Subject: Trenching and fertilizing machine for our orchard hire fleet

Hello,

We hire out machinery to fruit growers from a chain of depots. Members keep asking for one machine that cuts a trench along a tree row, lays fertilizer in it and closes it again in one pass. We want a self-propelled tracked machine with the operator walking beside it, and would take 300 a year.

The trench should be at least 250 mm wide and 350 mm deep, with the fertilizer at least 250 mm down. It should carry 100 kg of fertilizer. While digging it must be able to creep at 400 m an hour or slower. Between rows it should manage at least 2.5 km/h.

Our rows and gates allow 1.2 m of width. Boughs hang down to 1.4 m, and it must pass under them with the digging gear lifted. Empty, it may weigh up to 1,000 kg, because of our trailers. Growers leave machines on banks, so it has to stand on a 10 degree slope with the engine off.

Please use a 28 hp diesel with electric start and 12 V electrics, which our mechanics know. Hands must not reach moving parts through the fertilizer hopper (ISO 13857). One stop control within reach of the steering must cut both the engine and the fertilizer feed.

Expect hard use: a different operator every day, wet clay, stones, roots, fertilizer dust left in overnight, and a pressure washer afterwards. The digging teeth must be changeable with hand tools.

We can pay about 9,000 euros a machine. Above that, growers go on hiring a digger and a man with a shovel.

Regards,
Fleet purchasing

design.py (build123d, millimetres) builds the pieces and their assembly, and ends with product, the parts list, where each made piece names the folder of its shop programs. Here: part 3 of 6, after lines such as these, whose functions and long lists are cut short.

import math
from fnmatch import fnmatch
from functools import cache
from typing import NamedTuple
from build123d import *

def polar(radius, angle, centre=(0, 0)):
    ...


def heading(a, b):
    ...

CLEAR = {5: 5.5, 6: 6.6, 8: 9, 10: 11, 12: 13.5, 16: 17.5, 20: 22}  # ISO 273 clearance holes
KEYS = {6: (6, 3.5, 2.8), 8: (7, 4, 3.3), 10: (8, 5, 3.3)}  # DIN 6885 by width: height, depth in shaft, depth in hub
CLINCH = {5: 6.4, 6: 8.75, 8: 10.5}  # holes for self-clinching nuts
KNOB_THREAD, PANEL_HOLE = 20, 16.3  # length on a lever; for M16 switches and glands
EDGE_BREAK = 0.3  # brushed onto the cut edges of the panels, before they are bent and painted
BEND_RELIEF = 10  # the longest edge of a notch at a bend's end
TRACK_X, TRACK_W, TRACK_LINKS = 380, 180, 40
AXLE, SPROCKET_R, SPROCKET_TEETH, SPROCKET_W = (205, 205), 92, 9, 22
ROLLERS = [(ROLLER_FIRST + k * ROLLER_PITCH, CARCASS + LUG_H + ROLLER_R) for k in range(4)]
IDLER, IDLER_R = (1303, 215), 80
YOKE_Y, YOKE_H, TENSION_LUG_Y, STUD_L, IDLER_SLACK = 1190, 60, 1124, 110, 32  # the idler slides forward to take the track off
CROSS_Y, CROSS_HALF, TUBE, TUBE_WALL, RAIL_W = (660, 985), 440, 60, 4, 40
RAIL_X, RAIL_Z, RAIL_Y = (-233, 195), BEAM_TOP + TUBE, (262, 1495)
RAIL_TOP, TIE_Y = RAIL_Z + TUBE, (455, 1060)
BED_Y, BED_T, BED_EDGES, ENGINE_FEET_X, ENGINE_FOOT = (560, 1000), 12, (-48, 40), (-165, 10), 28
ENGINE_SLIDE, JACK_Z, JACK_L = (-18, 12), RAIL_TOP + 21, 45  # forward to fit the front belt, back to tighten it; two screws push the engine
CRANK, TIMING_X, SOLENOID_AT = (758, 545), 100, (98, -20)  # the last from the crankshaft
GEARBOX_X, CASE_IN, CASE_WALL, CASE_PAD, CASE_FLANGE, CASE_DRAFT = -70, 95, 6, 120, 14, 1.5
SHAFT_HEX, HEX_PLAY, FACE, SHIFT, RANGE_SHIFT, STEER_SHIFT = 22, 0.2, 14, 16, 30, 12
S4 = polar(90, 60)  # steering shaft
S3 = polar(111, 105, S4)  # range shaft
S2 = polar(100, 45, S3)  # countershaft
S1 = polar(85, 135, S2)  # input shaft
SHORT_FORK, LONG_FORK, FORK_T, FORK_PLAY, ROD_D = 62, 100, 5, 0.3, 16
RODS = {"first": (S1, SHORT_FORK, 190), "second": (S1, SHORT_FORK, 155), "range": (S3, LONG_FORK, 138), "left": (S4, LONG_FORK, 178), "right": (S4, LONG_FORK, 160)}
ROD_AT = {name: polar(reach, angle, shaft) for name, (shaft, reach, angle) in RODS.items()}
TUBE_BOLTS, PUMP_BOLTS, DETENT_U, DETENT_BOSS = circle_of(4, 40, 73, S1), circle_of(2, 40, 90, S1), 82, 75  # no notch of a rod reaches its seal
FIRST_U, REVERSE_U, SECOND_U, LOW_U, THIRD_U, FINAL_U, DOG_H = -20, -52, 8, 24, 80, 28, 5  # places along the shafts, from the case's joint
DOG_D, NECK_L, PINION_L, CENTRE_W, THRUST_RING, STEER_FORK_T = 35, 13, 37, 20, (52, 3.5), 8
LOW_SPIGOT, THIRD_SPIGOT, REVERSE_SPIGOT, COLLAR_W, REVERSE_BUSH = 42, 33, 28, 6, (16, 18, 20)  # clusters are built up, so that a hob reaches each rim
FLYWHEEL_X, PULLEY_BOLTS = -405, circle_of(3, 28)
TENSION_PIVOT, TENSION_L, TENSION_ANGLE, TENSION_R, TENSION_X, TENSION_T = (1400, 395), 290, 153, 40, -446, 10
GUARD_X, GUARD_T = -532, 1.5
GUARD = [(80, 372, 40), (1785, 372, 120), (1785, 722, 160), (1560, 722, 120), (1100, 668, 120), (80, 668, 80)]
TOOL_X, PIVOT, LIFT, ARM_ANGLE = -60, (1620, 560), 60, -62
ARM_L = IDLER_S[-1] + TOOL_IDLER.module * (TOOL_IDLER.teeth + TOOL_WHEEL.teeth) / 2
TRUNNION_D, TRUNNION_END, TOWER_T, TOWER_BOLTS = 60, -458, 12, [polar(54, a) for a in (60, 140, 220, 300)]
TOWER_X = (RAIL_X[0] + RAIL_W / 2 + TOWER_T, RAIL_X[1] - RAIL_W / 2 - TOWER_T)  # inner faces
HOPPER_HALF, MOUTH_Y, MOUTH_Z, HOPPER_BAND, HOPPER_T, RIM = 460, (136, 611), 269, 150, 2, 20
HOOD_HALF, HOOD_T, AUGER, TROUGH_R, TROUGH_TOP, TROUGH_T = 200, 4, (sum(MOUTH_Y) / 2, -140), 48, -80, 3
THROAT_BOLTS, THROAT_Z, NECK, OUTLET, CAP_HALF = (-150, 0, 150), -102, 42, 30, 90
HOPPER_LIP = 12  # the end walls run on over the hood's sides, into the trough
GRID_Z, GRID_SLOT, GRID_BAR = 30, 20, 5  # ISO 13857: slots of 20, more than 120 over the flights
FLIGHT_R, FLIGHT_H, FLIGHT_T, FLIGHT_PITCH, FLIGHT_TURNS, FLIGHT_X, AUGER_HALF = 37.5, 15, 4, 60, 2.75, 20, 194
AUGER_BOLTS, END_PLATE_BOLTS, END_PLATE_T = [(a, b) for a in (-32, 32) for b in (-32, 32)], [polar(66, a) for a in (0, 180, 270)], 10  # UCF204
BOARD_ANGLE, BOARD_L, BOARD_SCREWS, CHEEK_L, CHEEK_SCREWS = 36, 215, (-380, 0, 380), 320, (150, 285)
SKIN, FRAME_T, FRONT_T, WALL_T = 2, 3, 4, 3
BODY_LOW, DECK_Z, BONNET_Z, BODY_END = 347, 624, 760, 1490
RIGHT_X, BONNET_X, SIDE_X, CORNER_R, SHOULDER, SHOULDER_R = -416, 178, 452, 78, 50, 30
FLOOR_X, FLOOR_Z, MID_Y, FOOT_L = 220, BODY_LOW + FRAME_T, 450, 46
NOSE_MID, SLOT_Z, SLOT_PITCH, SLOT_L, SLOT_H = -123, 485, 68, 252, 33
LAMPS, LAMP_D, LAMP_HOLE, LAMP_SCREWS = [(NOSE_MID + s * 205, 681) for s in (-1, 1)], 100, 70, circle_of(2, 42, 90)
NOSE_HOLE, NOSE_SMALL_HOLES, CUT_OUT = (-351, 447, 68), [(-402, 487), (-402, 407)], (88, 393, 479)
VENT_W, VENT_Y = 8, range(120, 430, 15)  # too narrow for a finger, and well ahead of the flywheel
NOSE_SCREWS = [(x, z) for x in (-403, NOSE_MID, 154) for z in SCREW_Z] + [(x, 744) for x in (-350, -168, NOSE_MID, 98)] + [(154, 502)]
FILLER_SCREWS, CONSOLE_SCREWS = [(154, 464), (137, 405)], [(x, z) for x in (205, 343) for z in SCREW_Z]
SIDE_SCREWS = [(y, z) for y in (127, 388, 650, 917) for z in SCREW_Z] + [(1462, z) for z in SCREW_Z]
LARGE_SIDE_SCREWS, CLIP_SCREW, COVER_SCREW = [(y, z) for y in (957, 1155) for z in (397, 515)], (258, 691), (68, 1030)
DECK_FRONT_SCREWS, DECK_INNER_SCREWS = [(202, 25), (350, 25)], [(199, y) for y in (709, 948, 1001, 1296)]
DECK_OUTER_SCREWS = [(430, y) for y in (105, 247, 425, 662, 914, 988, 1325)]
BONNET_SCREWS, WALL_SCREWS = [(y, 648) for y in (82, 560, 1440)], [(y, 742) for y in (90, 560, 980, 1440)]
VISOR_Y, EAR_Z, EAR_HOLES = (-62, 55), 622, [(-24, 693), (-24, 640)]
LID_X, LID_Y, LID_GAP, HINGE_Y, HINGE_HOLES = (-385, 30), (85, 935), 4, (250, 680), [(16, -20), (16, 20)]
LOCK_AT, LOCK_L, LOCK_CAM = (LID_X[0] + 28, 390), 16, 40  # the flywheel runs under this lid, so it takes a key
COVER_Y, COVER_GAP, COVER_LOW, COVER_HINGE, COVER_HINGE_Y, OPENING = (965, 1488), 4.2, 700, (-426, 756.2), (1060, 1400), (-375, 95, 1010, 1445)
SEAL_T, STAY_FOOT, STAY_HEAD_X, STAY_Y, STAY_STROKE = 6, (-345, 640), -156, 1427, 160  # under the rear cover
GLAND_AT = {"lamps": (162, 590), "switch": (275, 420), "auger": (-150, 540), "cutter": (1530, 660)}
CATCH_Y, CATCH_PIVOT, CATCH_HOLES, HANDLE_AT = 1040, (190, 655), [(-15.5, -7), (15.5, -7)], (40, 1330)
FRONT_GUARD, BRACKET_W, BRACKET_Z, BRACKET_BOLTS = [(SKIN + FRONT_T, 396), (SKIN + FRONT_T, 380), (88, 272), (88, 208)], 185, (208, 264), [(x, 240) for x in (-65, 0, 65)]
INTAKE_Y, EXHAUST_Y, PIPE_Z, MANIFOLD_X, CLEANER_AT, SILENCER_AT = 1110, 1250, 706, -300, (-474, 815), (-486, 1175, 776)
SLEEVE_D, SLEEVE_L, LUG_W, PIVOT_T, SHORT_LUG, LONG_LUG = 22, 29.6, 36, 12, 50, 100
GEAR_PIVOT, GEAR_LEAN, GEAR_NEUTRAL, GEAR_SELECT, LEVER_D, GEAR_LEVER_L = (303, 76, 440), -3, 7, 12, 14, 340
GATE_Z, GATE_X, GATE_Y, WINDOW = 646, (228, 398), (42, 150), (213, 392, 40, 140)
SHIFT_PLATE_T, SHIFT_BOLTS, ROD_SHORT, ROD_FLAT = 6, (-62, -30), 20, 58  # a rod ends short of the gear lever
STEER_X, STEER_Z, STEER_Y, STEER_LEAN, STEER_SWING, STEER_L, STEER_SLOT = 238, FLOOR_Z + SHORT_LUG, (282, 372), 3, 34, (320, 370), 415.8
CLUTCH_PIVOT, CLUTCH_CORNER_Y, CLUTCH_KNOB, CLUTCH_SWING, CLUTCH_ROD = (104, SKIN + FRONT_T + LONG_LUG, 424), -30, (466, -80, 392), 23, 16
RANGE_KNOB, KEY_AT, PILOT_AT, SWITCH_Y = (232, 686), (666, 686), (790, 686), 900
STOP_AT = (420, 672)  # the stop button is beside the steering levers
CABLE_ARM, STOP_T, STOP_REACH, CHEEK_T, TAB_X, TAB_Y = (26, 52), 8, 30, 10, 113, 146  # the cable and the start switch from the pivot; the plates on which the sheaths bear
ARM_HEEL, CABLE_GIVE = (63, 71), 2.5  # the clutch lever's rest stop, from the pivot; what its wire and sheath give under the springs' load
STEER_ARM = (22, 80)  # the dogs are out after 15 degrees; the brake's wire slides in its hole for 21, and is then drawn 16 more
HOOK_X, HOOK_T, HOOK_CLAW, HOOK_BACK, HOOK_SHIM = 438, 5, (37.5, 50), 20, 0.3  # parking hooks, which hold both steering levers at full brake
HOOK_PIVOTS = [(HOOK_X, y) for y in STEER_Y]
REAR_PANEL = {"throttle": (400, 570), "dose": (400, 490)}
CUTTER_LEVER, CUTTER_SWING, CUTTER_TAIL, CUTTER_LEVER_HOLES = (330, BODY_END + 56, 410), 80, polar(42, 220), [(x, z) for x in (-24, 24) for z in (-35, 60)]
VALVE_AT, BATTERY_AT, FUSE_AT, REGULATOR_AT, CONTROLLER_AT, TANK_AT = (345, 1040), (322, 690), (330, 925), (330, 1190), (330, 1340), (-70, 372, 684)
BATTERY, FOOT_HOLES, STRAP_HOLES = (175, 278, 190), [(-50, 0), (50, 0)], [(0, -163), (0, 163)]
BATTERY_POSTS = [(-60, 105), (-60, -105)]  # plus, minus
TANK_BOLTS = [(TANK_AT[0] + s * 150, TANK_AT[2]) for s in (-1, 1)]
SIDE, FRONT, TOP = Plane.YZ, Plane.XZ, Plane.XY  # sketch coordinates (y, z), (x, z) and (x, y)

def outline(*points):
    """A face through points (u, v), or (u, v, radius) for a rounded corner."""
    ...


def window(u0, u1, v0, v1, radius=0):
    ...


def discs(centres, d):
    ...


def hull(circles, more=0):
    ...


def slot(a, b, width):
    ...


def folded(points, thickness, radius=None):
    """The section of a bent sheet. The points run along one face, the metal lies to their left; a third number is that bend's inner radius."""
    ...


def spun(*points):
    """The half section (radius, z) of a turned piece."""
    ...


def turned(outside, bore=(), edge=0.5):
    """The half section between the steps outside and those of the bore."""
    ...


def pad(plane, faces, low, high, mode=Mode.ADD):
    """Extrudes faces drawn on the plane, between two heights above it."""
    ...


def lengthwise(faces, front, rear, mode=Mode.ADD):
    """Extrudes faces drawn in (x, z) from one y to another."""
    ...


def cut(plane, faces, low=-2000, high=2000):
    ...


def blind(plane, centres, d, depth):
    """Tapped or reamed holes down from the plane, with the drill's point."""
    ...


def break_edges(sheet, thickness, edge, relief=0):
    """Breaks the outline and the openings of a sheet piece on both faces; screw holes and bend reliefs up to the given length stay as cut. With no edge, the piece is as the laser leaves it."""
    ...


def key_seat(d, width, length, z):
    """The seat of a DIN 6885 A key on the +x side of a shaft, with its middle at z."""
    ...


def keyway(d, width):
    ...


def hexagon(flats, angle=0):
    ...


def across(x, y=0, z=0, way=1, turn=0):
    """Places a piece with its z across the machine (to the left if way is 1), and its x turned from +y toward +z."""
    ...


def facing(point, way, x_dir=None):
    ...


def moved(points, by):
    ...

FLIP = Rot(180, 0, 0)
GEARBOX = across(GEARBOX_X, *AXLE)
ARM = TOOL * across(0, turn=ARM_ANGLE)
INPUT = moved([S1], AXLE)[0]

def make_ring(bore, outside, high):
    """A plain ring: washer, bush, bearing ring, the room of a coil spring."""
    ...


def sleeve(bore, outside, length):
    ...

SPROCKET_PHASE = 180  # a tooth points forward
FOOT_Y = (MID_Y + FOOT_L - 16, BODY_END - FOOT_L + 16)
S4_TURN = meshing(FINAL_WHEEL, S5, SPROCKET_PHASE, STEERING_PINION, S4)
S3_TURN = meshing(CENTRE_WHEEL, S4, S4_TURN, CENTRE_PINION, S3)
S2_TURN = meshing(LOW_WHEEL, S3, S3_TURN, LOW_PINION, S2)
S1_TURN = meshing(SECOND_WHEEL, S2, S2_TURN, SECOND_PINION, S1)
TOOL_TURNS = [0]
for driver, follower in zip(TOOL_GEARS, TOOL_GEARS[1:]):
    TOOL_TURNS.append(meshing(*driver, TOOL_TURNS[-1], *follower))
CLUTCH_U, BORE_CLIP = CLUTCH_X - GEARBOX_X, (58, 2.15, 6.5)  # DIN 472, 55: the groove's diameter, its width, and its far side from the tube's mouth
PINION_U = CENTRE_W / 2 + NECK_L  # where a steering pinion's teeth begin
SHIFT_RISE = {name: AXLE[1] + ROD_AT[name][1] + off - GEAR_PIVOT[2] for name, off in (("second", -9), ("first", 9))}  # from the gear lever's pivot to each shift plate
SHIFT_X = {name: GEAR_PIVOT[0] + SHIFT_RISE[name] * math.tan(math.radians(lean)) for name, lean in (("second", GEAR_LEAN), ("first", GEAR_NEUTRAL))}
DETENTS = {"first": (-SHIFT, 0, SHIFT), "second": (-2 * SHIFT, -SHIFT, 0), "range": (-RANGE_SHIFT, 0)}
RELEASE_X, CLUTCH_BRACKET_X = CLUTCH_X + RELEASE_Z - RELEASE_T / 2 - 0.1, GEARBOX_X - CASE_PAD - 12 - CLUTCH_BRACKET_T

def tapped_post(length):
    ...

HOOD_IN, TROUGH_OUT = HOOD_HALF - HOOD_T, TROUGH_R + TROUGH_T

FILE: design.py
def make_outlet_cap():
    """A whole turn of each flight lies between its edge and the outlet, so nothing runs out while the auger stands."""
    with BuildPart() as cap:
        pad(TOP, window(-CAP_HALF, CAP_HALF, -TROUGH_R, TROUGH_R), 0, WALL_T)
    return cap.part


def make_auger_end_plate():
    with BuildPart() as plate:
        pad(TOP, outline((-80, 55, 8), (-80, -14, 8), (-40, -80, 20), (40, -80, 20), (80, -14, 8), (80, 55, 8)), 0, END_PLATE_T)
        cut(TOP, discs([(0, 0)], 21) + discs(AUGER_BOLTS, 10) + discs(END_PLATE_BOLTS, CLEAR[8]))
    return plate.part


AUGER_SEAT, UNIT_RING_L, MOTOR_HUB_L, SET_SCREW_IN = HOOD_HALF + END_PLATE_T, 31, 44, 4
AUGER_KEY = -AUGER_SEAT - 24


def make_auger_shaft():
    with BuildPart() as shaft:
        revolve(turned([(20, -AUGER_SEAT - 45, AUGER_SEAT + 33)], edge=1))
        key_seat(20, 6, 32, AUGER_KEY)
    return shaft.part


def make_auger_tube():
    return make_ring(54, 2 * FLIGHT_R - FLIGHT_H, 2 * AUGER_HALF)


def make_auger_disc():
    return make_ring(20.2, 53.8, FRAME_T)


def flight(left_handed):
    with BuildPart() as part:
        with BuildLine():
            path = Helix(FLIGHT_PITCH, FLIGHT_PITCH * FLIGHT_TURNS, FLIGHT_R, lefthand=left_handed)
        sweep(FRONT * window(FLIGHT_R - FLIGHT_H / 2, FLIGHT_R + FLIGHT_H / 2, -FLIGHT_T / 2, FLIGHT_T / 2), path, is_frenet=True)
    return part.part


def make_left_flight():
    return flight(False)


def make_right_flight():
    return flight(True)


def make_flange_unit():
    with BuildPart() as unit:  # UCF204
        pad(TOP, window(-43, 43, -43, 43, 11), 0, 11)
        revolve(spun((0, 11), (32, 11), (29, 25.5, 3), (0, 25.5)))
        cut(TOP, discs([(0, 0)], 29.7) + discs(AUGER_BOLTS, 12))
    return unit.part


def set_collar(outside, length):
    """A ring on the auger's shaft, with its set screw on the -x side."""
    with BuildPart() as ring:
        add(make_ring(20, outside, length))
        cut(SIDE, discs([(0, length - SET_SCREW_IN)], 6), -outside, 0)
    return ring.part


def make_flange_unit_ring():
    return set_collar(29.6, UNIT_RING_L)


def make_auger_motor():
    with BuildPart() as motor:
        pad(TOP, window(-43, 43, -43, 43, 8), 0, 11)
        pad(TOP, discs([(0, 0)], 66), 11, 36)
        pad(SIDE, discs([(-30, 31)], 36), -18, 18)
        pad(SIDE, discs([(0, 31)], 34), 0, 56)
        pad(SIDE, discs([(0, 44)], 72), 56, 170)
        cut(TOP, discs([(0, 0)], 30.1) + discs(AUGER_BOLTS, CLEAR[10]))
        cut(TOP, discs([(0, 0)], 36), 36, 80)
    return motor.part


def make_auger_motor_hub():
    with BuildPart() as hub:
        add(set_collar(30, MOTOR_HUB_L))
        keyway(20, 6)
    return hub.part


BAND_Z, THROAT_TOP = MOUTH_Z - HOPPER_BAND, TROUGH_TOP + 4
MOUTH_HALF = (MOUTH_Y[1] - MOUTH_Y[0]) / 2
BOARD_FOOT = MOUTH_Y[0] + RIM
BOARD_HOLES_AT = [(x, MOUTH_Y[0] + RIM / 2) for x in BOARD_SCREWS]
CHEEK_HOLES_AT = [(MOUTH_Y[0] + along, MOUTH_Z - 16) for along in CHEEK_SCREWS]


def hopper_wall(mouth, throat, wide, narrow, neck, lap=0):
    """A wall on the -y side of the hopper's middle: mouth and throat are its distances from it, wide and narrow its half lengths there. The long walls lap half over the ends' edges,
    and the slopes meet corner to corner. A wall without a neck ends in a lip."""
    knee, low, edge = (HOPPER_T - mouth, BAND_Z), (-throat, THROAT_TOP), wide - HOPPER_T
    slope, run = Plane((0, *low), (1, 0, 0), (0, BAND_Z - THROAT_TOP, low[0] - knee[0])), math.dist(knee, low)
    foot = [(-throat, THROAT_TOP - neck), low] if neck else [polar(HOPPER_LIP, heading(knee, low), low)]
    flare, side = (edge - narrow) / run, narrow - 0.3
    tail = [(side, 60), (side, -2), (side + 2 * flare, -2)] if neck else [(TROUGH_R - 0.5, 60), (TROUGH_R - 0.5, 3), (side, 3), (side, 0)]
    hip = [*tail, (edge - 3, (side + 3 - edge) / flare), (wide, 2 - run), (wide, 60)]
    with BuildPart() as wall:
        pad(SIDE, folded([*foot, knee, (knee[0], MOUTH_Z - HOPPER_T), (RIM - mouth, MOUTH_Z - HOPPER_T)], HOPPER_T), -edge - lap, edge + lap)
        for s in (-1, 1):
            cut(slope, outline(*((s * u, v) for u, v in hip)), -50, 50)
            cut(FRONT, window(*sorted((s * (edge - 3), s * wide)), BAND_Z - 9, BAND_Z + 2), mouth - 12, mouth + 1)
            cut(FRONT, window(*sorted((s * (edge - 3), s * wide)), MOUTH_Z - 2 * HOPPER_T, MOUTH_Z + 1))
            cut(TOP, outline((s * (edge - 3), 4 - mouth), (s * (wide - RIM - 1), RIM - mouth), (s * wide, RIM - mouth)), MOUTH_Z - 3, MOUTH_Z + 1)
        if neck:
            cut(FRONT, discs([(x, THROAT_Z) for x in THROAT_BOLTS], CLEAR[6]))
    return wall.part


def make_hopper_rear(edge=EDGE_BREAK):
    with BuildPart() as wall:
        add(hopper_wall(MOUTH_HALF, TROUGH_OUT, HOPPER_HALF, HOOD_IN, NECK, HOPPER_T / 2))
        break_edges(wall.part, HOPPER_T, edge, BEND_RELIEF)
    return wall.part


def make_hopper_front(edge=EDGE_BREAK):
    with BuildPart() as wall:
        add(make_hopper_rear(edge))
        cut(TOP, discs(moved(BOARD_HOLES_AT, (0, -AUGER[0])), CLEAR[6]), MOUTH_Z - 3, MOUTH_Z + 1)
    return wall.part


def hopper_end(side, edge):
    with BuildPart() as wall:
        add(hopper_wall(HOPPER_HALF, HOOD_IN, MOUTH_HALF, TROUGH_OUT, 0))
        cut(FRONT, discs([(side * (y - AUGER[0]), z) for y, z in CHEEK_HOLES_AT], CLEAR[6]))
        break_edges(wall.part, HOPPER_T, edge, BEND_RELIEF)
    return wall.part


def make_hopper_left_end(edge=EDGE_BREAK):
    return hopper_end(1, edge)


def make_hopper_right_end(edge=EDGE_BREAK):
    return hopper_end(-1, edge)


def make_hopper_grid():
    """It lies on the four walls, and keeps hands off the auger."""
    part = (GRID_Z - THROAT_TOP) / (BAND_Z - THROAT_TOP)
    long, wide = (throat + part * (mouth - HOPPER_T - throat) for throat, mouth in ((HOOD_IN, HOPPER_HALF), (TROUGH_OUT, MOUTH_HALF)))
    pitch = GRID_SLOT + GRID_BAR
    count = int((2 * long - 20) / pitch)
    with BuildPart() as grid:
        pad(TOP, window(-long, long, -wide, wide, 15), 0, WALL_T)
        with BuildSketch():
            with GridLocations(pitch, wide - 3, count, 2):
                Rectangle(GRID_SLOT, wide - 15)
        extrude(amount=WALL_T, mode=Mode.SUBTRACT)
    return grid.part


BOARD_TOP = polar(BOARD_L, BOARD_ANGLE, (BOARD_FOOT, MOUTH_Z))


def make_splash_board(edge=EDGE_BREAK):
    """It leans over the mouth, and keeps the load in when the tool is up."""
    with BuildPart() as board:
        pad(SIDE, folded([(MOUTH_Y[0], MOUTH_Z), (BOARD_FOOT, MOUTH_Z), BOARD_TOP], SKIN), -HOPPER_HALF, HOPPER_HALF)
        cut(TOP, discs(BOARD_HOLES_AT, CLEAR[6]), MOUTH_Z - 1, MOUTH_Z + 3)
        break_edges(board.part, SKIN, edge)
    return board.part


def make_left_cheek(edge=EDGE_BREAK):
    """It laps over the hopper's end; its free edge is folded in."""
    end, top = (MOUTH_Y[0] + CHEEK_L, MOUTH_Z + 8), polar(SKIN, BOARD_ANGLE + 90, BOARD_TOP)
    fold = Plane((HOPPER_HALF, *end), (1, 0, 0), (0, top[0] - end[0], top[1] - end[1]))
    with BuildPart() as cheek:
        pad(SIDE, outline((MOUTH_Y[0] + 4, MOUTH_Z - 30, 4), (end[0], MOUTH_Z - 30, 4), end, top, (MOUTH_Y[0] + RIM - 1, MOUTH_Z + SKIN), (MOUTH_Y[0] + 4, MOUTH_Z + SKIN)), HOPPER_HALF, HOPPER_HALF + SKIN)
        pad(fold, folded([(SKIN, -1), (SKIN, 2 * SKIN), (-RIM, 2 * SKIN)], SKIN), 2, math.dist(end, top) - 8)
        cut(SIDE, discs(CHEEK_HOLES_AT, CLEAR[6]))
        break_edges(cheek.part, SKIN, edge, BEND_RELIEF)
    return cheek.part


def make_right_cheek(edge=EDGE_BREAK):
    with BuildPart() as cheek:
        add(mirror(make_left_cheek(edge), SIDE, mode=Mode.PRIVATE))
    return cheek.part


# ======== Body frame
WALL_X, SIDE_IN, RAIL_IN, FRONT_Y, ROOF_Z = RIGHT_X + WALL_T, SIDE_X - SKIN, BONNET_X - SKIN - FRAME_T, SKIN + FRONT_T, BONNET_Z - SKIN
ROOF = [(RAIL_IN, BONNET_Z - SHOULDER - 6), (BONNET_X - SHOULDER - 16, ROOF_Z), (WALL_X, ROOF_Z)]
SLOTS = [slot((NOSE_MID - (SLOT_L - SLOT_H) / 2, z), (NOSE_MID + (SLOT_L - SLOT_H) / 2, z), SLOT_H) for z in (SLOT_Z + k * SLOT_PITCH for k in (-1, 0, 1))]
LAMP_HOLES = discs(LAMPS, LAMP_HOLE) + discs([p for lamp in LAMPS for p in moved(LAMP_SCREWS, lamp)], CLEAR[5])
CUTTER_LEVER_SCREWS = moved(CUTTER_LEVER_HOLES, CUTTER_LEVER[::2])
ELECTRIC_FEET = [p for at in (FUSE_AT, REGULATOR_AT, VALVE_AT, CONTROLLER_AT) for p in moved(FOOT_HOLES, at)] + moved(STRAP_HOLES, BATTERY_AT)


def make_front_bulkhead():
    corner = SIDE_X - CORNER_R
    with BuildPart() as bulkhead:
        lengthwise(outline((RIGHT_X, BODY_LOW), (FLOOR_X + 2, BODY_LOW), (FLOOR_X + 2, DECK_Z - 12), (FLOOR_X - 3, DECK_Z - 12), (FLOOR_X - 3, DECK_Z), (RAIL_IN, DECK_Z), *ROOF, (RIGHT_X, ROOF_Z - 3)), SKIN, FRONT_Y)
        pad(SIDE, folded([(38, DECK_Z), (SKIN, DECK_Z), (SKIN, BODY_LOW)], FRONT_T), FLOOR_X + 2, corner)
        cut(FRONT, [window(NOSE_MID - 140, NOSE_MID + 140, 398, 585, 12), window(CUT_OUT[0] + 1, 121, 0, CUT_OUT[2], 2)] + LAMP_HOLES)
        cut(FRONT, discs([NOSE_HOLE[:2]], NOSE_HOLE[2] + 8) + discs(NOSE_SMALL_HOLES, 11) + discs([GEAR_PIVOT[::2]], 12) + discs(NOSE_SCREWS + FILLER_SCREWS + CONSOLE_SCREWS, CLINCH[6]))
        cut(TOP, discs(DECK_FRONT_SCREWS[1:], CLINCH[6]))
    return bulkhead.part


def bulkhead(section, openings):
    """It stands on both rails with its foot."""
    left, right, inside, flange = RAIL_X[1] + RAIL_W / 2, RAIL_X[0] - RAIL_W / 2, SIDE_IN - FRAME_T, DECK_Z - FRAME_T
    shape = outline((WALL_X, BODY_LOW), (right, BODY_LOW), (right, RAIL_TOP), (left, RAIL_TOP), (left, FLOOR_Z), (inside - 6, FLOOR_Z), (inside, FLOOR_Z + 6), (inside, flange - 6), (inside - 6, flange), (RAIL_IN, flange), *ROOF)
    with BuildPart() as part:
        pad(SIDE, folded(section, FRAME_T), WALL_X, inside)
        lengthwise(shape, 0, BODY_END, Mode.INTERSECT)
        cut(FRONT, openings)
        cut(TOP, discs([(x, y) for x in RAIL_X for y in FOOT_Y], CLEAR[10]))
    return part.part


def make_mid_bulkhead():
    jacks = [window(x - 30, x + 30, 0, JACK_Z + 22, 8) for x in ENGINE_FEET_X]
    openings = jacks + [window(-380, 140, 375, 620, 25), window(185, 415, 445, 590, 25), window(110, 160, 640, 690, 15)] + discs(TANK_BOLTS, CLEAR[8]) + discs([GLAND_AT["lamps"]], PANEL_HOLE)
    return bulkhead([(MID_Y, ROOF_Z), (MID_Y, RAIL_TOP), (MID_Y + FOOT_L, RAIL_TOP)], openings)


def make_rear_bulkhead(edge=EDGE_BREAK):
    vents = [slot((-300, z), (130, z), 22) for z in range(570, 730, 40)]
    openings = [window(RAIL_X[0] + RAIL_W / 2 - 1, RAIL_X[1] - RAIL_W / 2 + 2, 0, 522, 10)] + vents + discs([*REAR_PANEL.values(), GLAND_AT["switch"], GLAND_AT["auger"]], PANEL_HOLE)
    openings += discs(CUTTER_LEVER_SCREWS, CLINCH[6])
    with BuildPart() as wall:
        add(bulkhead([(BODY_END - FOOT_L, RAIL_TOP), (BODY_END, RAIL_TOP), (BODY_END, ROOF_Z)], openings))
        break_edges(wall.part, FRAME_T, edge)
    return wall.part


def make_side_frame(edge=EDGE_BREAK):
    """The floor and the outer wall of the left deck."""
    corner = SIDE_X - CORNER_R
    with BuildPart() as frame:
        lengthwise(folded([(FLOOR_X, BODY_LOW), (SIDE_IN, BODY_LOW), (SIDE_IN, DECK_Z), (SIDE_IN - 34, DECK_Z)], FRAME_T), FRONT_Y, BODY_END)
        cut(TOP, outline((corner, 0), (SIDE_X, 0), (SIDE_X, CORNER_R + 2), (corner + 36, CORNER_R + 2), (corner + 36, 42), (corner, FRONT_Y)))
        cut(SIDE, [window(y0, y1, 376, 592, 25) for y0, y1 in ((110, 425), (480, 925), (985, 1127), (1190, 1450))] + discs(SIDE_SCREWS, CLINCH[6]) + discs(LARGE_SIDE_SCREWS, CLINCH[8]))  # the battery comes out through the second
        cut(TOP, [window(150, 298, 140, 205, 15)] + discs(ELECTRIC_FEET, CLINCH[6]), 0, FLOOR_Z + 1)  # the floor is shut over the track; the notch is for the shift plates' bolts
        cut(TOP, discs(DECK_OUTER_SCREWS + HOOK_PIVOTS, CLINCH[6]), DECK_Z - 6, DECK_Z)
        break_edges(frame.part, FRAME_T, edge)
    return frame.part


CATCH_SCREWS = moved(CATCH_HOLES, (CATCH_Y, CATCH_PIVOT[1]))


def make_deck_rail():
    with BuildPart() as rail:
        lengthwise(folded([(RAIL_IN, 658), (RAIL_IN, DECK_Z - FRAME_T), (FLOOR_X - 7, DECK_Z - FRAME_T)], FRAME_T), FRONT_Y, BODY_END)
        cut(TOP, discs(DECK_INNER_SCREWS + DECK_FRONT_SCREWS[:1], CLINCH[6]))
        cut(SIDE, discs(BONNET_SCREWS, CLINCH[6]) + discs(CATCH_SCREWS, CLINCH[5]))
    return rail.part


def make_right_wall(edge=EDGE_BREAK):
    """Its tail closes the belt guard behind the tool's pulley."""
    top = ROOF_Z - 2
    with BuildPart() as wall:
        pad(SIDE, outline((FRONT_Y, BODY_LOW), (BODY_END, BODY_LOW), (BODY_END, GUARD[1][1]), *GUARD[1:3], (BODY_END, GUARD[2][1]), (BODY_END, top), (FRONT_Y, top)), RIGHT_X, WALL_X)
        cut(SIDE, [slot(INPUT, (INPUT[0], 0), 220), slot(*moved([(y, 0) for y in ENGINE_SLIDE], CRANK), 150), slot(PIVOT, (2000, PIVOT[1]), TRUNNION_D + 6)] + discs([PIVOT], 140))
        cut(SIDE, discs([TENSION_PIVOT], 12) + discs([GLAND_AT["cutter"]], PANEL_HOLE) + discs(WALL_SCREWS, CLINCH[6]))
        cut(SIDE, [window(y - 45, y + 45, PIPE_Z - 23, PIPE_Z + 21, 8) for y in (INTAKE_Y, EXHAUST_Y)])
        cut(SIDE, [slot((y, 688), (y, 718), VENT_W) for y in VENT_Y])
        cut(SIDE, [window(y0, y1, z0, 645, 25) for y0, y1, z0 in ((395, 490, 400), (555, 650, 400), (860, 965, 400), (1000, 1220, 400))])  # behind the belt guard
        break_edges(wall.part, WALL_T, edge)
    return wall.part


def make_front_guard():
    with BuildPart() as guard:
        pad(SIDE, folded(FRONT_GUARD, FRONT_T), -BRACKET_W / 2, BRACKET_W / 2)
        cut(FRONT, discs(BRACKET_BOLTS, CLEAR[10]) + discs([BRACKET_STUD], CLEAR[8]))
    return guard.part


BRACKET_STUD = (50, 221)

def make_bracket():
    with BuildPart() as bracket:
        lengthwise(window(-BRACKET_W / 2, BRACKET_W / 2, *BRACKET_Z, 4), -6, 0)
        cut(FRONT, discs(BRACKET_BOLTS, CLEAR[10]) + discs([BRACKET_STUD], CLEAR[8]))
    return bracket.part


# ======== Panels
def shoulder(out, more=0):
    """The two bends of the bonnet's shoulder, for a face that lies out from the bonnet's."""
    slant = out * math.tan(math.radians(22.5))
    return [(BONNET_X + out, BONNET_Z - SHOULDER + slant, SHOULDER_R + out + more), (BONNET_X - SHOULDER + slant, BONNET_Z + out, SHOULDER_R + out + more)]


def make_nose(edge=EDGE_BREAK):
    with BuildPart() as nose:
        lengthwise(outline((RIGHT_X - SKIN, BODY_LOW), (BONNET_X, BODY_LOW), *shoulder(0, SKIN), (RIGHT_X - SKIN, BONNET_Z, 2 * SKIN)), 0, SKIN)
        cut(FRONT, SLOTS + LAMP_HOLES + [window(CUT_OUT[0], BONNET_X + 1, *CUT_OUT[1:])] + discs([NOSE_HOLE[:2]], NOSE_HOLE[2]) + discs(NOSE_SMALL_HOLES, 9) + discs(NOSE_SCREWS, CLEAR[6]))
        break_edges(nose.part, SKIN, edge)
    return nose.part


def make_nose_filler():
    with BuildPart() as filler:
        lengthwise(window(126, BONNET_X, CUT_OUT[1] + 0.5, CUT_OUT[2] - 0.5), 0, SKIN)
        cut(FRONT, discs(FILLER_SCREWS, CLEAR[6]))
    return filler.part


def make_lever_strip():
    with BuildPart() as strip:
        lengthwise(outline((122, CUT_OUT[1] + 2, 4), (146, CUT_OUT[1] + 2, 4), (146, 416, 2), (139, 423, 2), (139, CUT_OUT[2], 2), (122, CUT_OUT[2], 2)), -WALL_T, 0)
        cut(FRONT, discs(FILLER_SCREWS[1:], CLEAR[6]))
    return strip.part


def make_side_cover(edge=EDGE_BREAK):
    with BuildPart() as cover:
        pad(TOP, folded([(BONNET_X + 1.5, 0), (SIDE_X, 0, CORNER_R - SKIN), (SIDE_X, BODY_END)], SKIN), BODY_LOW, DECK_Z)
        cut(FRONT, discs(CONSOLE_SCREWS, CLEAR[6]))
        cut(SIDE, discs(SIDE_SCREWS, CLEAR[6]) + discs(LARGE_SIDE_SCREWS, CLEAR[8]) + [folded([(1285, 575), (1285, 490), (1440, 490)], 14, 12)])
        break_edges(cover.part, SKIN, edge)
    return cover.part


VALVE_SWING, VALVE_Z = 5, FLOOR_Z + 80


def make_deck(edge=EDGE_BREAK):
    with BuildPart() as deck:
        pad(TOP, outline((BONNET_X + SKIN, 0), (SIDE_X, 0, CORNER_R), (SIDE_X, BODY_END), (BONNET_X + SKIN, BODY_END)), DECK_Z, DECK_Z + SKIN)
        cut(TOP, [window(*WINDOW, 3), slot(*moved([(0, -17), (0, 17)], VALVE_AT), 14)] + [window(STEER_X + 5.4, STEER_SLOT, y - 8, y + 8, 3) for y in STEER_Y])
        cut(TOP, discs(DECK_FRONT_SCREWS + DECK_INNER_SCREWS + DECK_OUTER_SCREWS + HOOK_PIVOTS, CLEAR[6]))
        break_edges(deck.part, SKIN, edge)
    return deck.part


def make_gate(edge=EDGE_BREAK):
    """An H for the gear lever; the ends of its slots stop the gears in mesh."""
    deck, rise = DECK_Z + SKIN, GATE_Z - GEAR_PIVOT[2]
    rows = GEAR_PIVOT[1], GEAR_PIVOT[1] + rise * math.tan(math.radians(GEAR_SELECT))
    neutral = GEAR_PIVOT[0] + rise * math.tan(math.radians(GEAR_NEUTRAL))
    with BuildPart() as gate:
        lengthwise(folded([(GATE_X[1], deck), (GATE_X[1], GATE_Z), (GATE_X[0], GATE_Z), (GATE_X[0], deck - 30)], SKIN), *GATE_Y)
        cut(SIDE, window(WINDOW[3] - 2, GATE_Y[1], 0, deck))
        for y, name in zip(rows, SHIFT_RISE):
            low, high = (GEAR_PIVOT[0] + (SHIFT_X[name] - DETENTS[name][k] + s * 1.3 - GEAR_PIVOT[0]) * rise / SHIFT_RISE[name] + s * 7.5 for k, s in ((-1, -1), (0, 1)))
            cut(TOP, window(round(low), round(high), y - 8.5, y + 8.5, 4))
        cut(TOP, window(neutral - 10, neutral + 10, *rows))
        break_edges(gate.part, SKIN, edge)
    return gate.part


LID_SCREWS = [[(LID_X[1] + LID_GAP / 2 + s * u, y + v) for y in HINGE_Y for u, v in HINGE_HOLES] for s in (-1, 1)]  # in the lid, in the bonnet
BONNET_UNITS = {"range": RANGE_KNOB, "key": KEY_AT, "pilot": PILOT_AT, "light": (SWITCH_Y, KEY_AT[1]), "stop": STOP_AT}


def make_bonnet(edge=EDGE_BREAK):
    with BuildPart() as bonnet:
        lengthwise(folded([(BONNET_X, DECK_Z + FRAME_T), *shoulder(0), (RIGHT_X - SKIN, BONNET_Z), (RIGHT_X - SKIN, 728)], SKIN), SKIN, BODY_END)
        cut(TOP, [window(LID_X[0] - LID_GAP, LID_X[1] + LID_GAP, LID_Y[0] - LID_GAP, LID_Y[1] + LID_GAP, 10), window(*OPENING, 20)] + discs(LID_SCREWS[1], CLEAR[5]))
        cut(SIDE, discs(BONNET_SCREWS, CLEAR[6]) + discs([*CATCH_SCREWS, CLIP_SCREW], CLEAR[5]) + discs(BONNET_UNITS.values(), PANEL_HOLE), 0, SIDE_X)
        cut(SIDE, discs(WALL_SCREWS, CLEAR[6]), GUARD_X, 0)
        break_edges(bonnet.part, SKIN, edge)
    return bonnet.part


def make_visor(edge=EDGE_BREAK):
    front, rear = VISOR_Y
    with BuildPart() as visor:
        lengthwise(folded([(BONNET_X + SKIN, DECK_Z + SKIN + 1), *shoulder(SKIN), (RIGHT_X - 2 * SKIN, BONNET_Z + SKIN, 2 * SKIN), (RIGHT_X - 2 * SKIN, EAR_Z)], SKIN), front, rear)
        cut(SIDE, outline((front - 1, 600), (0, 600), (0, 632, 10), (front + 14, 655, 30), (front, 694), (front - 1, 694)), 0, SIDE_X)
        cut(SIDE, [window(SKIN, rear, 0, 728), outline((front, EAR_Z + 28), (front + 4, EAR_Z + 4, 30), (front + 28, EAR_Z), (front, EAR_Z))] + discs(EAR_HOLES, 7), GUARD_X, 0)
        break_edges(visor.part, SKIN, edge)
    return visor.part


def make_lid(edge=EDGE_BREAK):
    with BuildPart() as lid:
        pad(TOP, window(*LID_X, *LID_Y, 8), ROOF_Z, BONNET_Z)
        cut(TOP, discs(LID_SCREWS[0], CLEAR[5]) + discs([LOCK_AT], PANEL_HOLE))
        break_edges(lid.part, SKIN, edge)
    return lid.part


def make_lock_barrel():
    with BuildPart() as barrel:
        revolve(turned([(16, -LOCK_L, 0), (19, 0, 2)], [(11.1, -LOCK_L, 2)]))
    return barrel.part


def make_lock_plug():
    with BuildPart() as plug:
        pad(TOP, discs([(0, 0)], 11), -LOCK_L - 0.2, 2)
        pad(TOP, window(-3.5, 3.5, -3.5, 3.5), -LOCK_L - 2, 0)
        cut(TOP, window(-1.15, 1.15, -3.4, 3.4), -8, 2)  # keyway
        cut(TOP, discs([(0, 0)], 5), -LOCK_L - 2, 7 - LOCK_L)
    return plug.part


def make_lock_cam():
    """Locked, it reaches under the bonnet's edge."""
    root, tip = -LOCK_L - 0.2, -SKIN - 0.2
    with BuildPart() as cam:
        lengthwise(folded([(LOCK_CAM, tip), (16, tip), (16, root), (-8, root)], 2), -6.5, 6.5)
        cut(TOP, window(-3.55, 3.55, -3.55, 3.55))
    return cam.part


HANDLE_SCREWS, COVER_TOP = moved([(-40, 0), (40, 0)], HANDLE_AT), BONNET_Z + COVER_GAP + SKIN


def make_rear_cover(edge=EDGE_BREAK):
    with BuildPart() as cover:
        lengthwise(folded([(BONNET_X + COVER_GAP + SKIN, COVER_LOW - 12), *shoulder(COVER_GAP + SKIN), (COVER_HINGE[0] - 3, COVER_TOP)], SKIN), *COVER_Y)
        cut(TOP, discs([*HANDLE_SCREWS, COVER_SCREW], CLEAR[6]))
        break_edges(cover.part, SKIN, edge)
    return cover.part


def make_cover_seal():
    """Drawn free; the shut cover squeezes it to COVER_GAP."""
    x0, x1, y0, y1 = OPENING
    with BuildPart() as seal:
        pad(TOP, window(x0 - 15, x1 + 15, y0 - 15, y1 + 15, 35), BONNET_Z, BONNET_Z + SEAL_T)
        cut(TOP, window(*OPENING, 20))
    return seal.part


STAY_HEAD = (STAY_HEAD_X, COVER_TOP - SKIN - STOP_REACH)
STAY_L = math.dist(STAY_FOOT, STAY_HEAD)


def make_stay_post():
    return tapped_post(BODY_END - FRAME_T - STAY_Y)


def stay_eye(x, way):
    with BuildPart() as eye:
        pad(TOP, discs([(x, 0)], 18) + [window(*sorted((x, x + way * 16)), -5, 5)], -4.8, 4.8)
        cut(TOP, discs([(x, 0)], 10.1))
    return eye.part


def make_stay_tube():
    with BuildPart() as tube:
        pad(SIDE, discs([(0, 0)], 14), 14, STAY_L - 17)
        cut(SIDE, discs([(0, 0)], 11), 18, 22 + STAY_STROKE)
        cut(SIDE, discs([(0, 0)], 8.1), 18, STAY_L)
        add(stay_eye(0, 1))
    return tube.part


def make_stay_rod():
    with BuildPart() as rod:
        pad(SIDE, discs([(0, 0)], 10.9), 18, 22)
        pad(SIDE, discs([(0, 0)], 8), 18, STAY_L - 14)
        add(stay_eye(STAY_L, -1))
    return rod.part


def hinge_leaf(knuckles):
    """One leaf of a 60 x 60 butt hinge, toward +x; the pin lies along y, 4 over the panel."""
    with BuildPart() as leaf:
        pad(TOP, window(4.3, 30, -30, 30, 1), -4, -2)
        for y0, y1 in knuckles:
            lengthwise(discs([(0, 0)], 7.6) + [window(0.5, 6, -3.7, -2)], y0, y1)
        cut(TOP, discs(HINGE_HOLES, CLEAR[5]))
    return leaf.part


def make_fixed_leaf():
    with BuildPart() as leaf:
        add(hinge_leaf([(-30, -12.1), (12.1, 30)]))
        lengthwise(discs([(0, 0)], 4), -29, 29)
    return leaf.part


def make_lid_leaf():
    with BuildPart() as leaf:
        add(hinge_leaf([(-12, 12)]))
        cut(FRONT, discs([(0, 0)], 4.1))
    return leaf.part


def bullet_half():
    with BuildPart() as half:
        revolve(spun((0, 0.05), (6, 0.05), (6, 30, 5), (0, 30)))
        pad(TOP, outline((3, -5), (8, -4.5), (8, 4.5), (3, 5)), 0.05, 25)
    return half.part


def make_bullet_pin():
    with BuildPart() as half:
        add(bullet_half())
        pad(TOP, discs([(0, 0)], 7), -20, 1)
    return half.part


def make_bullet_socket():
    with BuildPart() as half:
        add(bullet_half())
        cut(TOP, discs([(0, 0)], 7.1), 0, 21)
    return half.part


def make_handle():
    with BuildPart() as handle:
        with BuildLine():
            FilletPolyline((-40, 0, 0), (-40, 0, 19), (40, 0, 19), (40, 0, 0), radius=7)
        sweep(discs([(-40, 0)], 10)[0])
        cut(TOP, discs([(-40, 0), (40, 0)], 6), 0, 12)
    return handle.part


CATCH_L = 78  # pivot to the keeper's top


def make_catch_base():
    """The pivot is at the origin."""
    wall = BONNET_X - CATCH_PIVOT[0]
    with BuildPart() as base:
        pad(SIDE, window(-21, 21, -18, 12, 3), wall, wall + 2)
        cut(SIDE, discs(CATCH_HOLES, CLEAR[5]))
        lengthwise(hull([(0, 0, 6), (wall + 7, -6, 6)]), -10, 10)
        cut(TOP, window(wall + 2, 10, -8.2, 8.2))
        lengthwise(discs([(0, 0)], 4), -10, 10)
    return base.part


def make_catch_strap():
    with BuildPart() as strap:
        lengthwise(discs([(0, 0)], 14), -8, 8)
        pad(TOP, discs([(2, 0)], 9), 0, CATCH_L + 22)
        pad(TOP, discs([(2, 0)], 15), CATCH_L, CATCH_L + 8)
        lengthwise(discs([(2, CATCH_L + 22)], 16), -28, 28)
        cut(FRONT, discs([(0, 0)], 4.1))
    return strap.part


def make_catch_keeper():
    wall = BONNET_X + COVER_GAP + SKIN - CATCH_PIVOT[0]
    with BuildPart() as keeper:
        lengthwise(outline((wall, CATCH_L - 44), (wall + 2, CATCH_L - 44), (wall + 2, CATCH_L - 3), (12, CATCH_L - 3), (12, CATCH_L), (wall, CATCH_L)), -13, 13)
        cut(TOP, window(wall + 2, 13, -4.8, 4.8))
    return keeper.part


def make_lamp():
    """z points forward from the nose; the rim's clamp is on the +x side."""
    r = LAMP_D / 2
    with BuildPart() as lamp:
        revolve(spun((0, -26), (22, -26, 10), (34, -12, 10), (34, 0), (r - 3, 0), (r, 8, 6), (r, 30, 5), (r - 6, 30), (r - 6, 24), (r - 8, 24), (28, 6, 50), (8, -2), (8, 10, 5), (0, 10)))
        pad(TOP, window(r - 1, r + 7, -5, 5), 12, 24)
        lengthwise(discs([(r + 4, 18)], 5), -9, 9)
        blind(Plane.YX, [p[::-1] for p in LAMP_SCREWS], 5, 9)
    return lamp.part


def make_lamp_lens():
    r = LAMP_D / 2 - 6
    with BuildPart() as lens:
        revolve(spun((r - 2, 24), (r, 24), (r, 30), (r / 2, 38, 110), (0, 38), (0, 35), (r / 2, 35, 107), (r - 2, 28)))
    return lens.part


# ======== Controls
def pivot_lug(reach):
    """Tapped for a shoulder screw, which stands on z = 0; its foot is toward -x."""
    with BuildPart() as lug:
        pad(TOP, outline((-reach, -LUG_W / 2), (LUG_W / 2, -LUG_W / 2, LUG_W / 2), (LUG_W / 2, LUG_W / 2, LUG_W / 2), (-reach, LUG_W / 2)), -PIVOT_T, 0)
        cut(TOP, discs([(0, 0)], 10))
    return lug.part


def make_short_lug():
    return pivot_lug(SHORT_LUG)


def make_long_lug():
    return pivot_lug(LONG_LUG)


def make_fork_lug():
    return pivot_lug(CLUTCH_BRACKET_X - RELEASE_X)


RANGE_EYE = moved([ROD_AT["range"]], AXLE)[0]


def make_clutch_cheek():
    """It bears the outer end of the clutch lever's pin, and the range cable's sheath."""
    (_, y, z), (u, v) = CLUTCH_PIVOT, RANGE_EYE
    low, high = z - LUG_W / 2, z + LUG_W / 2
    with BuildPart() as cheek:
        pad(SIDE, outline((FRONT_Y, low), (TAB_Y, low), (TAB_Y, high - 4), (u + 14, high, 3), (u + 14, v + 14, 8), (u - 12, v + 14, 8), (y + 12, high), (FRONT_Y, high)), 0, CHEEK_T)
        cut(SIDE, discs([(y, z)], 12) + discs([RANGE_EYE], 8))
    return cheek.part


TAB_HOLES = [(TAB_X, CLUTCH_PIVOT[2] - r) for r in CABLE_ARM]  # the clutch cable's sheath, the start switch


def make_clutch_tab():
    with BuildPart() as tab:
        lengthwise(window(TAB_X - 16, TAB_X + 16, CLUTCH_PIVOT[2] - ARM_HEEL[1], CLUTCH_PIVOT[2] + 12, 4), TAB_Y, TAB_Y + STOP_T)
        cut(FRONT, discs(TAB_HOLES[:1], 8) + discs(TAB_HOLES[1:], PANEL_HOLE))
    return tab.part


STEER_EYES = [(y + s * 12, STEER_Z + r) for y, s in zip(STEER_Y, (1, -1)) for r in STEER_ARM]  # dogs and brake of each lever


def make_steering_plate():
    """It holds four sheaths, and takes the levers' pull to the bulkhead."""
    top = STEER_Z + STEER_ARM[1] + 14
    with BuildPart() as plate:
        pad(SIDE, outline((STEER_Y[0], BODY_LOW), (MID_Y, BODY_LOW), (MID_Y, 430), (STEER_Y[1] + 4, top, 10), (STEER_Y[0], top, 8)), FLOOR_X - STOP_T, FLOOR_X)
        cut(SIDE, discs(STEER_EYES, 8))
    return plate.part


def make_tapped_tab():
    """For the cutter cable's sheath and for the cover's stay; its foot is toward -x."""
    with BuildPart() as tab:
        pad(TOP, outline((-STOP_REACH, -18), (10, -10, 8), (10, 10, 8), (-STOP_REACH, 18)), -STOP_T, 0)
        cut(TOP, discs([(0, 0)], 8))
    return tab.part


def make_pivot_sleeve():
    return sleeve(12.03, SLEEVE_D, SLEEVE_L)


def cable_arm(length, holes):
    with BuildPart() as arm:
        pad(TOP, hull([(0, 0, 16), (length, 0, 8)]), 0, FORK_T)
        cut(TOP, discs([(0, 0)], SLEEVE_D + 0.2) + discs([(r, 0) for r in holes], 5))
    return arm.part


def make_cable_arm():
    """Its flank presses the start switch; its heel rests on the tab below it, so that the switch is not the lever's stop."""
    (hole, switch), (near, far), reach = CABLE_ARM, ARM_HEEL, TAB_Y - CLUTCH_PIVOT[1]
    with BuildPart() as arm:
        add(cable_arm(switch, [hole]))
        pad(TOP, outline((switch, -8), (far, -8, 8), (far, reach, 1), (near, reach, 1), (near, 8, 3), (switch, 8)), 0, FORK_T)
    return arm.part


def make_steering_arm():
    return cable_arm(STEER_ARM[1], STEER_ARM)


def make_parking_hook():
    """Its claw swings in behind a lever that is pulled right out; the lever presses straight away from the pivot, and can't throw it off."""
    (near, far), side = HOOK_CLAW, 9 - HOOK_BACK
    with BuildPart() as hook:
        pad(TOP, hull([(0, 0, 9), (14, side - 4.5, 4.5)]), 0, HOOK_T)
        pad(TOP, outline((10, side), (14, -HOOK_BACK), (far, -HOOK_BACK, 3), (far, 7, 4), (near, 7, 2), (near, side, 3)), 0, HOOK_T)
        cut(TOP, discs([(0, 0)], 8.2))
    return hook.part


def lever_rod(d, reach):
    """It stands on its sleeve; reach counts from the pivot."""
    with BuildPart() as rod:
        pad(TOP, discs([(0, 0)], d), SLEEVE_D / 2, reach)
    return rod.part


def make_gear_lever():
    return lever_rod(LEVER_D, GEAR_LEVER_L)


def make_left_steering_lever():
    return lever_rod(12, STEER_L[0])


def make_right_steering_lever():
    return lever_rod(12, STEER_L[1])


CLUTCH_PATH = [Vector(0, -SLEEVE_D / 2, 0), Vector(0, CLUTCH_CORNER_Y - CLUTCH_PIVOT[1], 0), Vector(CLUTCH_KNOB) - Vector(CLUTCH_PIVOT)]
CLUTCH_BEND = 28


def make_clutch_lever():
    with BuildPart() as lever:
        with BuildLine():
            FilletPolyline(*CLUTCH_PATH, radius=CLUTCH_BEND)
        sweep(FRONT.offset(SLEEVE_D / 2) * discs([(0, 0)], CLUTCH_ROD)[0])
    return lever.part


@cache
def make_pear_knob(bore):
    """The rod ends at z = 0."""
    with BuildPart() as knob:
        r = bore / 2
        revolve(spun((r, -26), (11, -26), (28, 8, 19), (10, 22, 25), (0, 22), (0, 1), (r, 1)))
    return knob.part


def make_ball_knob(bore):
    with BuildPart() as knob:
        Sphere(21)
        pad(TOP, discs([(0, 0)], bore + 6), -KNOB_THREAD - 2, 0)
        cut(TOP, discs([(0, 0)], bore), -30, 1)
    return knob.part


@cache
def make_grip(length):
    with BuildPart() as grip:
        revolve(spun((6, 6 - length), (10, 6 - length), (10.5, -14), (14, 6, 7), (0, 6), (0, 1), (6, 1)))
    return grip.part


def make_second_shift_plate():
    """Its claws hold the gear lever; behind them the lever is free. The origin is on the rod."""
    row = GEAR_PIVOT[1] - AXLE[0] - ROD_AT["second"][0]
    with BuildPart() as plate:
        pad(TOP, outline((-74, 10, 4), (-74, -30, 8), (-62, -55, 8), (-62, row - 6, 4), (62, row - 6, 4), (62, -55, 5), (-16, 10, 4)), 0, SHIFT_PLATE_T)
        cut(TOP, [window(-48, 48, row + 6, row + 33, 3), window(-8.15, 8.15, row - 7, row + 7)] + discs([(u, 0) for u in SHIFT_BOLTS], 6))
    return plate.part


def make_first_shift_plate():
    row = GEAR_PIVOT[1] - AXLE[0] - ROD_AT["first"][0]
    with BuildPart() as plate:
        pad(TOP, outline((-74, 10, 4), (-74, -20, 8), (-22, row + 9, 4), (22, row + 9, 4), (22, -30, 8), (-16, 10, 4)), 0, SHIFT_PLATE_T)
        cut(TOP, [window(-8.3, 8.3, row, row + 28, 3)] + discs([(u, 0) for u in SHIFT_BOLTS], 6))
    return plate.part


# ======== Bought controls, electrics and hydraulics
@cache
def make_panel_body(collar, travel=0, back=30):
    """A unit for a 16 hole: collar on the panel, M16 x 1 behind it, and the guide of its moving part."""
    with BuildPart() as body:
        revolve(turned([(14.5, -back - travel, -14), (16, -14, 0), (20, 0, collar)]))
        cut(TOP, discs([(0, 0)], 8.1), -16, collar)
        cut(TOP, discs([(0, 0)], 11), -20 - travel, -16)
        cut(TOP, discs([(0, 0)], 7), -back - travel, -20)  # for its cable
    return body.part


def stem(start, top):
    """The half section of a panel unit's moving part below its knob; its collar stands at start."""
    return [(0, start - 4), (5.4, start - 4), (5.4, start), (4, start), (4, top)]


def make_pull_rod(travel, top):
    with BuildPart() as rod:
        revolve(spun(*stem(-16 - travel, top), (0, top)))
    return rod.part


def make_button(travel, d, high):
    with BuildPart() as button:
        revolve(spun(*stem(-16, 4 + travel + 0.5), (d / 2, 4 + travel + 0.5), (d / 2, high, 3), (0, high)))
    return button.part


def make_key_barrel():
    with BuildPart() as key:
        revolve(spun(*stem(-16.05, 5), (0, 5)))
        lengthwise(outline((-3, 5), (3, 5), (4, 10), (12, 14, 5), (12, 32, 8), (-12, 32, 8), (-12, 14, 5), (-4, 10)), -1.2, 1.2)
        cut(FRONT, discs([(0, 26)], 5))
    return key.part


def make_pilot_lamp():
    with BuildPart() as lamp:
        revolve(spun((0, -30), (7, -30), (7, -14), (8, -14), (8, 0), (10, 0), (10, 3), (7, 3), (7, 8, 4), (0, 8)))
    return lamp.part


def make_cutter_lever_base():
    """The lever's pivot is at the origin."""
    back = BODY_END - CUTTER_LEVER[1]
    with BuildPart() as base:
        pad(SIDE, outline((back, -50), (15, -15, 10), (15, 15, 10), (-18, 80), (back, 80)), -12, 12)
        cut(TOP, window(-8.2, 8.2, back, 20), -60, 72)
        lengthwise(window(-35, 35, -50, 80, 6), back, back + 4)
        pad(SIDE, discs([(0, 0)], 10), -12, 12)
        cut(FRONT, discs(CUTTER_LEVER_HOLES, CLEAR[6]))
        cut(TOP, discs([(0, CUTTER_TAIL[0])], 8), 70, 80)  # for the adjuster
    return base.part


def make_cutter_lever():
    with BuildPart() as lever:
        pad(SIDE, [hull([(0, 0, 14), (*CUTTER_TAIL, 7)]), window(-9, 9, 0, 115)], -8, 8)
        revolve(spun((0, 110), (13, 110), (13, 205, 8), (0, 205)))
        cut(SIDE, discs([(0, 0)], 10.1))
    return lever.part


def make_take_up():
    """The cutter cable's sheath bears on the spring in its can, which keeps the belt tight as it beds in; its lock nut is on z = 0."""
    with BuildPart() as adjuster:
        pad(TOP, discs([(0, 0)], 8), -38, 8)
        pad(TOP, hexagon(13), 0, 4)
        revolve(turned([(22, 8, 78)], edge=2))
        cut(TOP, discs([(0, 0)], 5.2))
    return adjuster.part


def make_panel_nut():
    with BuildPart() as nut:
        pad(TOP, hexagon(19), 0, 4)
        cut(TOP, discs([(0, 0)], 16))
    return nut.part


def make_battery():
    w, l, h = BATTERY
    with BuildPart() as battery:
        pad(TOP, window(-w / 2, w / 2, -l / 2, l / 2, 8), 0, h)
        pad(TOP, discs(BATTERY_POSTS, 18), h, h + 18)
    return battery.part


def make_terminal():
    with BuildPart() as terminal:
        pad(TOP, window(-16, 44, -16, 16, 8), 0, 24)
        cut(TOP, discs([(0, 0)], 18), 0, 18)
    return terminal.part


def make_battery_tray():
    w, l, _ = BATTERY
    with BuildPart() as tray:
        pad(TOP, window(-w / 2 - 10, w / 2 + 10, -l / 2 - 10, l / 2 + 10, 12), 0, FRAME_T)
        pad(TOP, window(-18, 18, STRAP_HOLES[0][1] - 12, STRAP_HOLES[1][1] + 12, 4), 0, FRAME_T)
        cut(TOP, [window(-w / 2 - 0.3, w / 2 + 0.3, -l / 2 - 0.3, l / 2 + 0.3, 6)] + discs(STRAP_HOLES, CLEAR[6]))
    return tray.part


def make_battery_strap():
    end, side, top = STRAP_HOLES[1][1] + 12, BATTERY[1] / 2 + 3, BATTERY[2] - FRAME_T
    with BuildPart() as strap:
        pad(SIDE, folded([(-end, 0), (-side, 0), (-side, top), (side, top), (side, 0), (end, 0)], SKIN), -15, 15)
        cut(TOP, discs(STRAP_HOLES, CLEAR[6]))
    return strap.part


def footed_box(wide, long, high):
    with BuildPart() as box:
        pad(TOP, window(-60, 60, -12, 12, 6), 0, 3)
        pad(TOP, window(-wide / 2, wide / 2, -long / 2, long / 2, 5), 0, high)
        cut(TOP, discs(FOOT_HOLES, CLEAR[6]))
    return box.part


def make_fuse_box():
    return footed_box(76, 60, 38)


def make_regulator():
    with BuildPart() as regulator:
        add(footed_box(76, 66, 30))
        cut(TOP, [window(x, x + 5, -40, 40) for x in range(-32, 32, 10)], 18, 30)
    return regulator.part


def make_controller():
    with BuildPart() as controller:
        add(footed_box(76, 100, 36))
        cut(TOP, [window(-40, 20, y, y + 5) for y in range(-42, 42, 10)], 28, 36)
    return controller.part


def make_valve():
    pivot = VALVE_Z - FLOOR_Z
    with BuildPart() as valve:
        add(footed_box(70, 110, 62))
        pad(SIDE, hull([(0, pivot, 9), (0, 60, 14)]), -14, 14)
        cut(TOP, window(-8.2, 8.2, -20, 20), 62, 100)
        pad(SIDE, discs([(0, pivot)], 6), -14, 14)
        pad(TOP, discs([(x, y) for x in (-22, 22) for y in (-38, 38)], 22), 62, 72)  # G3/8 ports
    return valve.part


def make_valve_lever():
    with BuildPart() as lever:
        pad(SIDE, discs([(0, 0)], 20), -8, 8)
        revolve(spun((0, 0), (5, 0), (5, 275, 4), (0, 275)))
        cut(SIDE, discs([(0, 0)], 6.1))
    return lever.part


def make_gear_knob():
    with BuildPart() as knob:
        r = LEVER_D / 2
        revolve(spun((r, -22), (11, -22), (26, 8, 10), (12, 18, 30), (0, 18), (0, 1), (r, 1)))
    return knob.part


def make_oil_tank():
    back = MID_Y - TANK_AT[1]
    with BuildPart() as tank:
        revolve(outline((-130, 0), (130, 0), (130, 62, 18), (-130, 62, 18)), Axis.X)
        lengthwise(window(-165, 165, -20, 20, 6), back - 4, back)
        lengthwise(window(-90, 90, -20, 20), 50, back - 4)
        pad(TOP, discs([(60, 0)], 42), 50, 71)  # filler and breather
        cut(FRONT, discs(moved(TANK_BOLTS, (-TANK_AT[0], -TANK_AT[2])), CLEAR[8]))
    return tank.part


# ======== Where the pieces lie
SIDES = (1, -1)  # left first
HERE = [Location()]
X, Y, Z = (1, 0, 0), (0, 1, 0), (0, 0, 1)
RIGHT, AHEAD, DOWN = (-1, 0, 0), (0, -1, 0), (0, 0, -1)


def up(places, z=0, turn=0, at=((0, 0),)):
    """Places z higher on each of the places, at each point, and turned."""
    return [place * Pos(*point, z) * Rot(0, 0, turn) for place in places for point in at]


def under(places, z=0, at=((0, 0),)):
    return [place * FLIP for place in up(places, z, at=at)]


def ends(places, z, at=((0, 0),)):
    """Both ways from the middle of each place, facing outward."""
    return [p for place in places for p in up([place, place * FLIP], z, at=at)]


def keyed(places, d, width, z):
    return [place * Rot(0, 90, 0) for place in up(places, z, at=[(d / 2 - KEYS[width][1], 0)])]


def shaft(centre, turn=0):
    return [GEARBOX * Pos(*centre) * Rot(0, 0, turn)]


def on_front(points, y=0):
    return [facing((x, y, z), AHEAD, X) for x, z in points]


def on_rear(points, y=BODY_END):
    return [facing((x, y, z), Y, RIGHT) for x, z in points]


def on_side(x, points, way=1):
    return [across(x, y, z, way) for y, z in points]


def on_top(z, points):
    return up(HERE, z, at=points)


ROLLER_AXLES = [across(s * TRACK_X, *p) for s in SIDES for p in ROLLERS]
IDLER_AXLES = [across(s * TRACK_X, *IDLER) for s in SIDES]
WHEELS, BEAMS = ROLLER_AXLES + IDLER_AXLES, [Pos(s * TRACK_X, 0, 0) for s in SIDES]
STUDS = [facing((s * TRACK_X, YOKE_Y, IDLER[1]), AHEAD) for s in SIDES]
HALVES, OUTBOARD = [GEARBOX, GEARBOX * FLIP], [across(0, *AXLE, s) for s in SIDES]
HALF_AXLES, SPROCKETS = up(HALVES, turn=SPROCKET_PHASE), up(OUTBOARD, turn=SPROCKET_PHASE)
INPUT_SHAFT, COUNTERSHAFT, RANGE_SHAFT, STEERING_SHAFT = shaft(S1, S1_TURN), shaft(S2, S2_TURN), shaft(S3, S3_TURN), shaft(S4, S4_TURN)
FIRST_AT, THIRD_AT, HIGH_AT = (FIRST_U + REVERSE_U) / 2, THIRD_U - 2 * SHIFT, THIRD_U - RANGE_SHIFT
FORKS = {name: shaft(ROD_AT[name], angle + 180) for name, (_, _, angle) in RODS.items()}
RING_U = PINION_U - THRUST_RING[1]
IN_GROOVE = -FACE / 2 - FORK_PLAY - FORK_T
SHORT_FORKS = up(FORKS["first"], FIRST_AT + IN_GROOVE) + up(FORKS["second"], THIRD_AT - COLLAR_W + IN_GROOVE)
STEERING_FORKS = up(FORKS["left"], RING_U - FORK_PLAY - STEER_FORK_T) + up(FORKS["right"], FORK_PLAY - RING_U)
DETENT_PLACES = [GEARBOX * facing((ROD_AT[name][0] - 8.8, ROD_AT[name][1], DETENT_U), X) for name in DETENTS]
CLUTCH = up(INPUT_SHAFT, CLUTCH_U)
CLUTCH_TUBE = [GEARBOX * Pos(*S1, -CASE_PAD) * Rot(0, 0, 73) * FLIP]
SHIFT_PLATES = {"first": Pos(SHIFT_X["first"], *moved([ROD_AT["first"]], (AXLE[0], AXLE[1] + 6))[0]), "second": Pos(SHIFT_X["second"], *moved([ROD_AT["second"]], (AXLE[0], AXLE[1] - 12))[0])}
SHIFT_SCREWS = [(u, 0) for u in SHIFT_BOLTS]
ENGINE, CRANKSHAFT, ENGINE_PULLEY = [Pos(0, *CRANK)], [across(0, *CRANK)], [across(FLYWHEEL_X, *CRANK, -1)]
ENGINE_FEET, RAIL_FEET = [(x, y) for x in ENGINE_FEET_X for y in BED_Y], [(x, y) for x in RAIL_X for y in FOOT_Y]
PIPE_HOLES, JACKS = [(y + s * 30, PIPE_Z) for y in (INTAKE_Y, EXHAUST_Y) for s in SIDES], [(x, JACK_Z) for x in ENGINE_FEET_X]
TOWERS = [across(x, *PIVOT, s) for x, s in zip(TOWER_X[::-1], SIDES)]
CASE, CUTTER = [ARM], [ARM * Pos(ARM_L, 0) * Rot(0, 0, TOOL_TURNS[-1])]
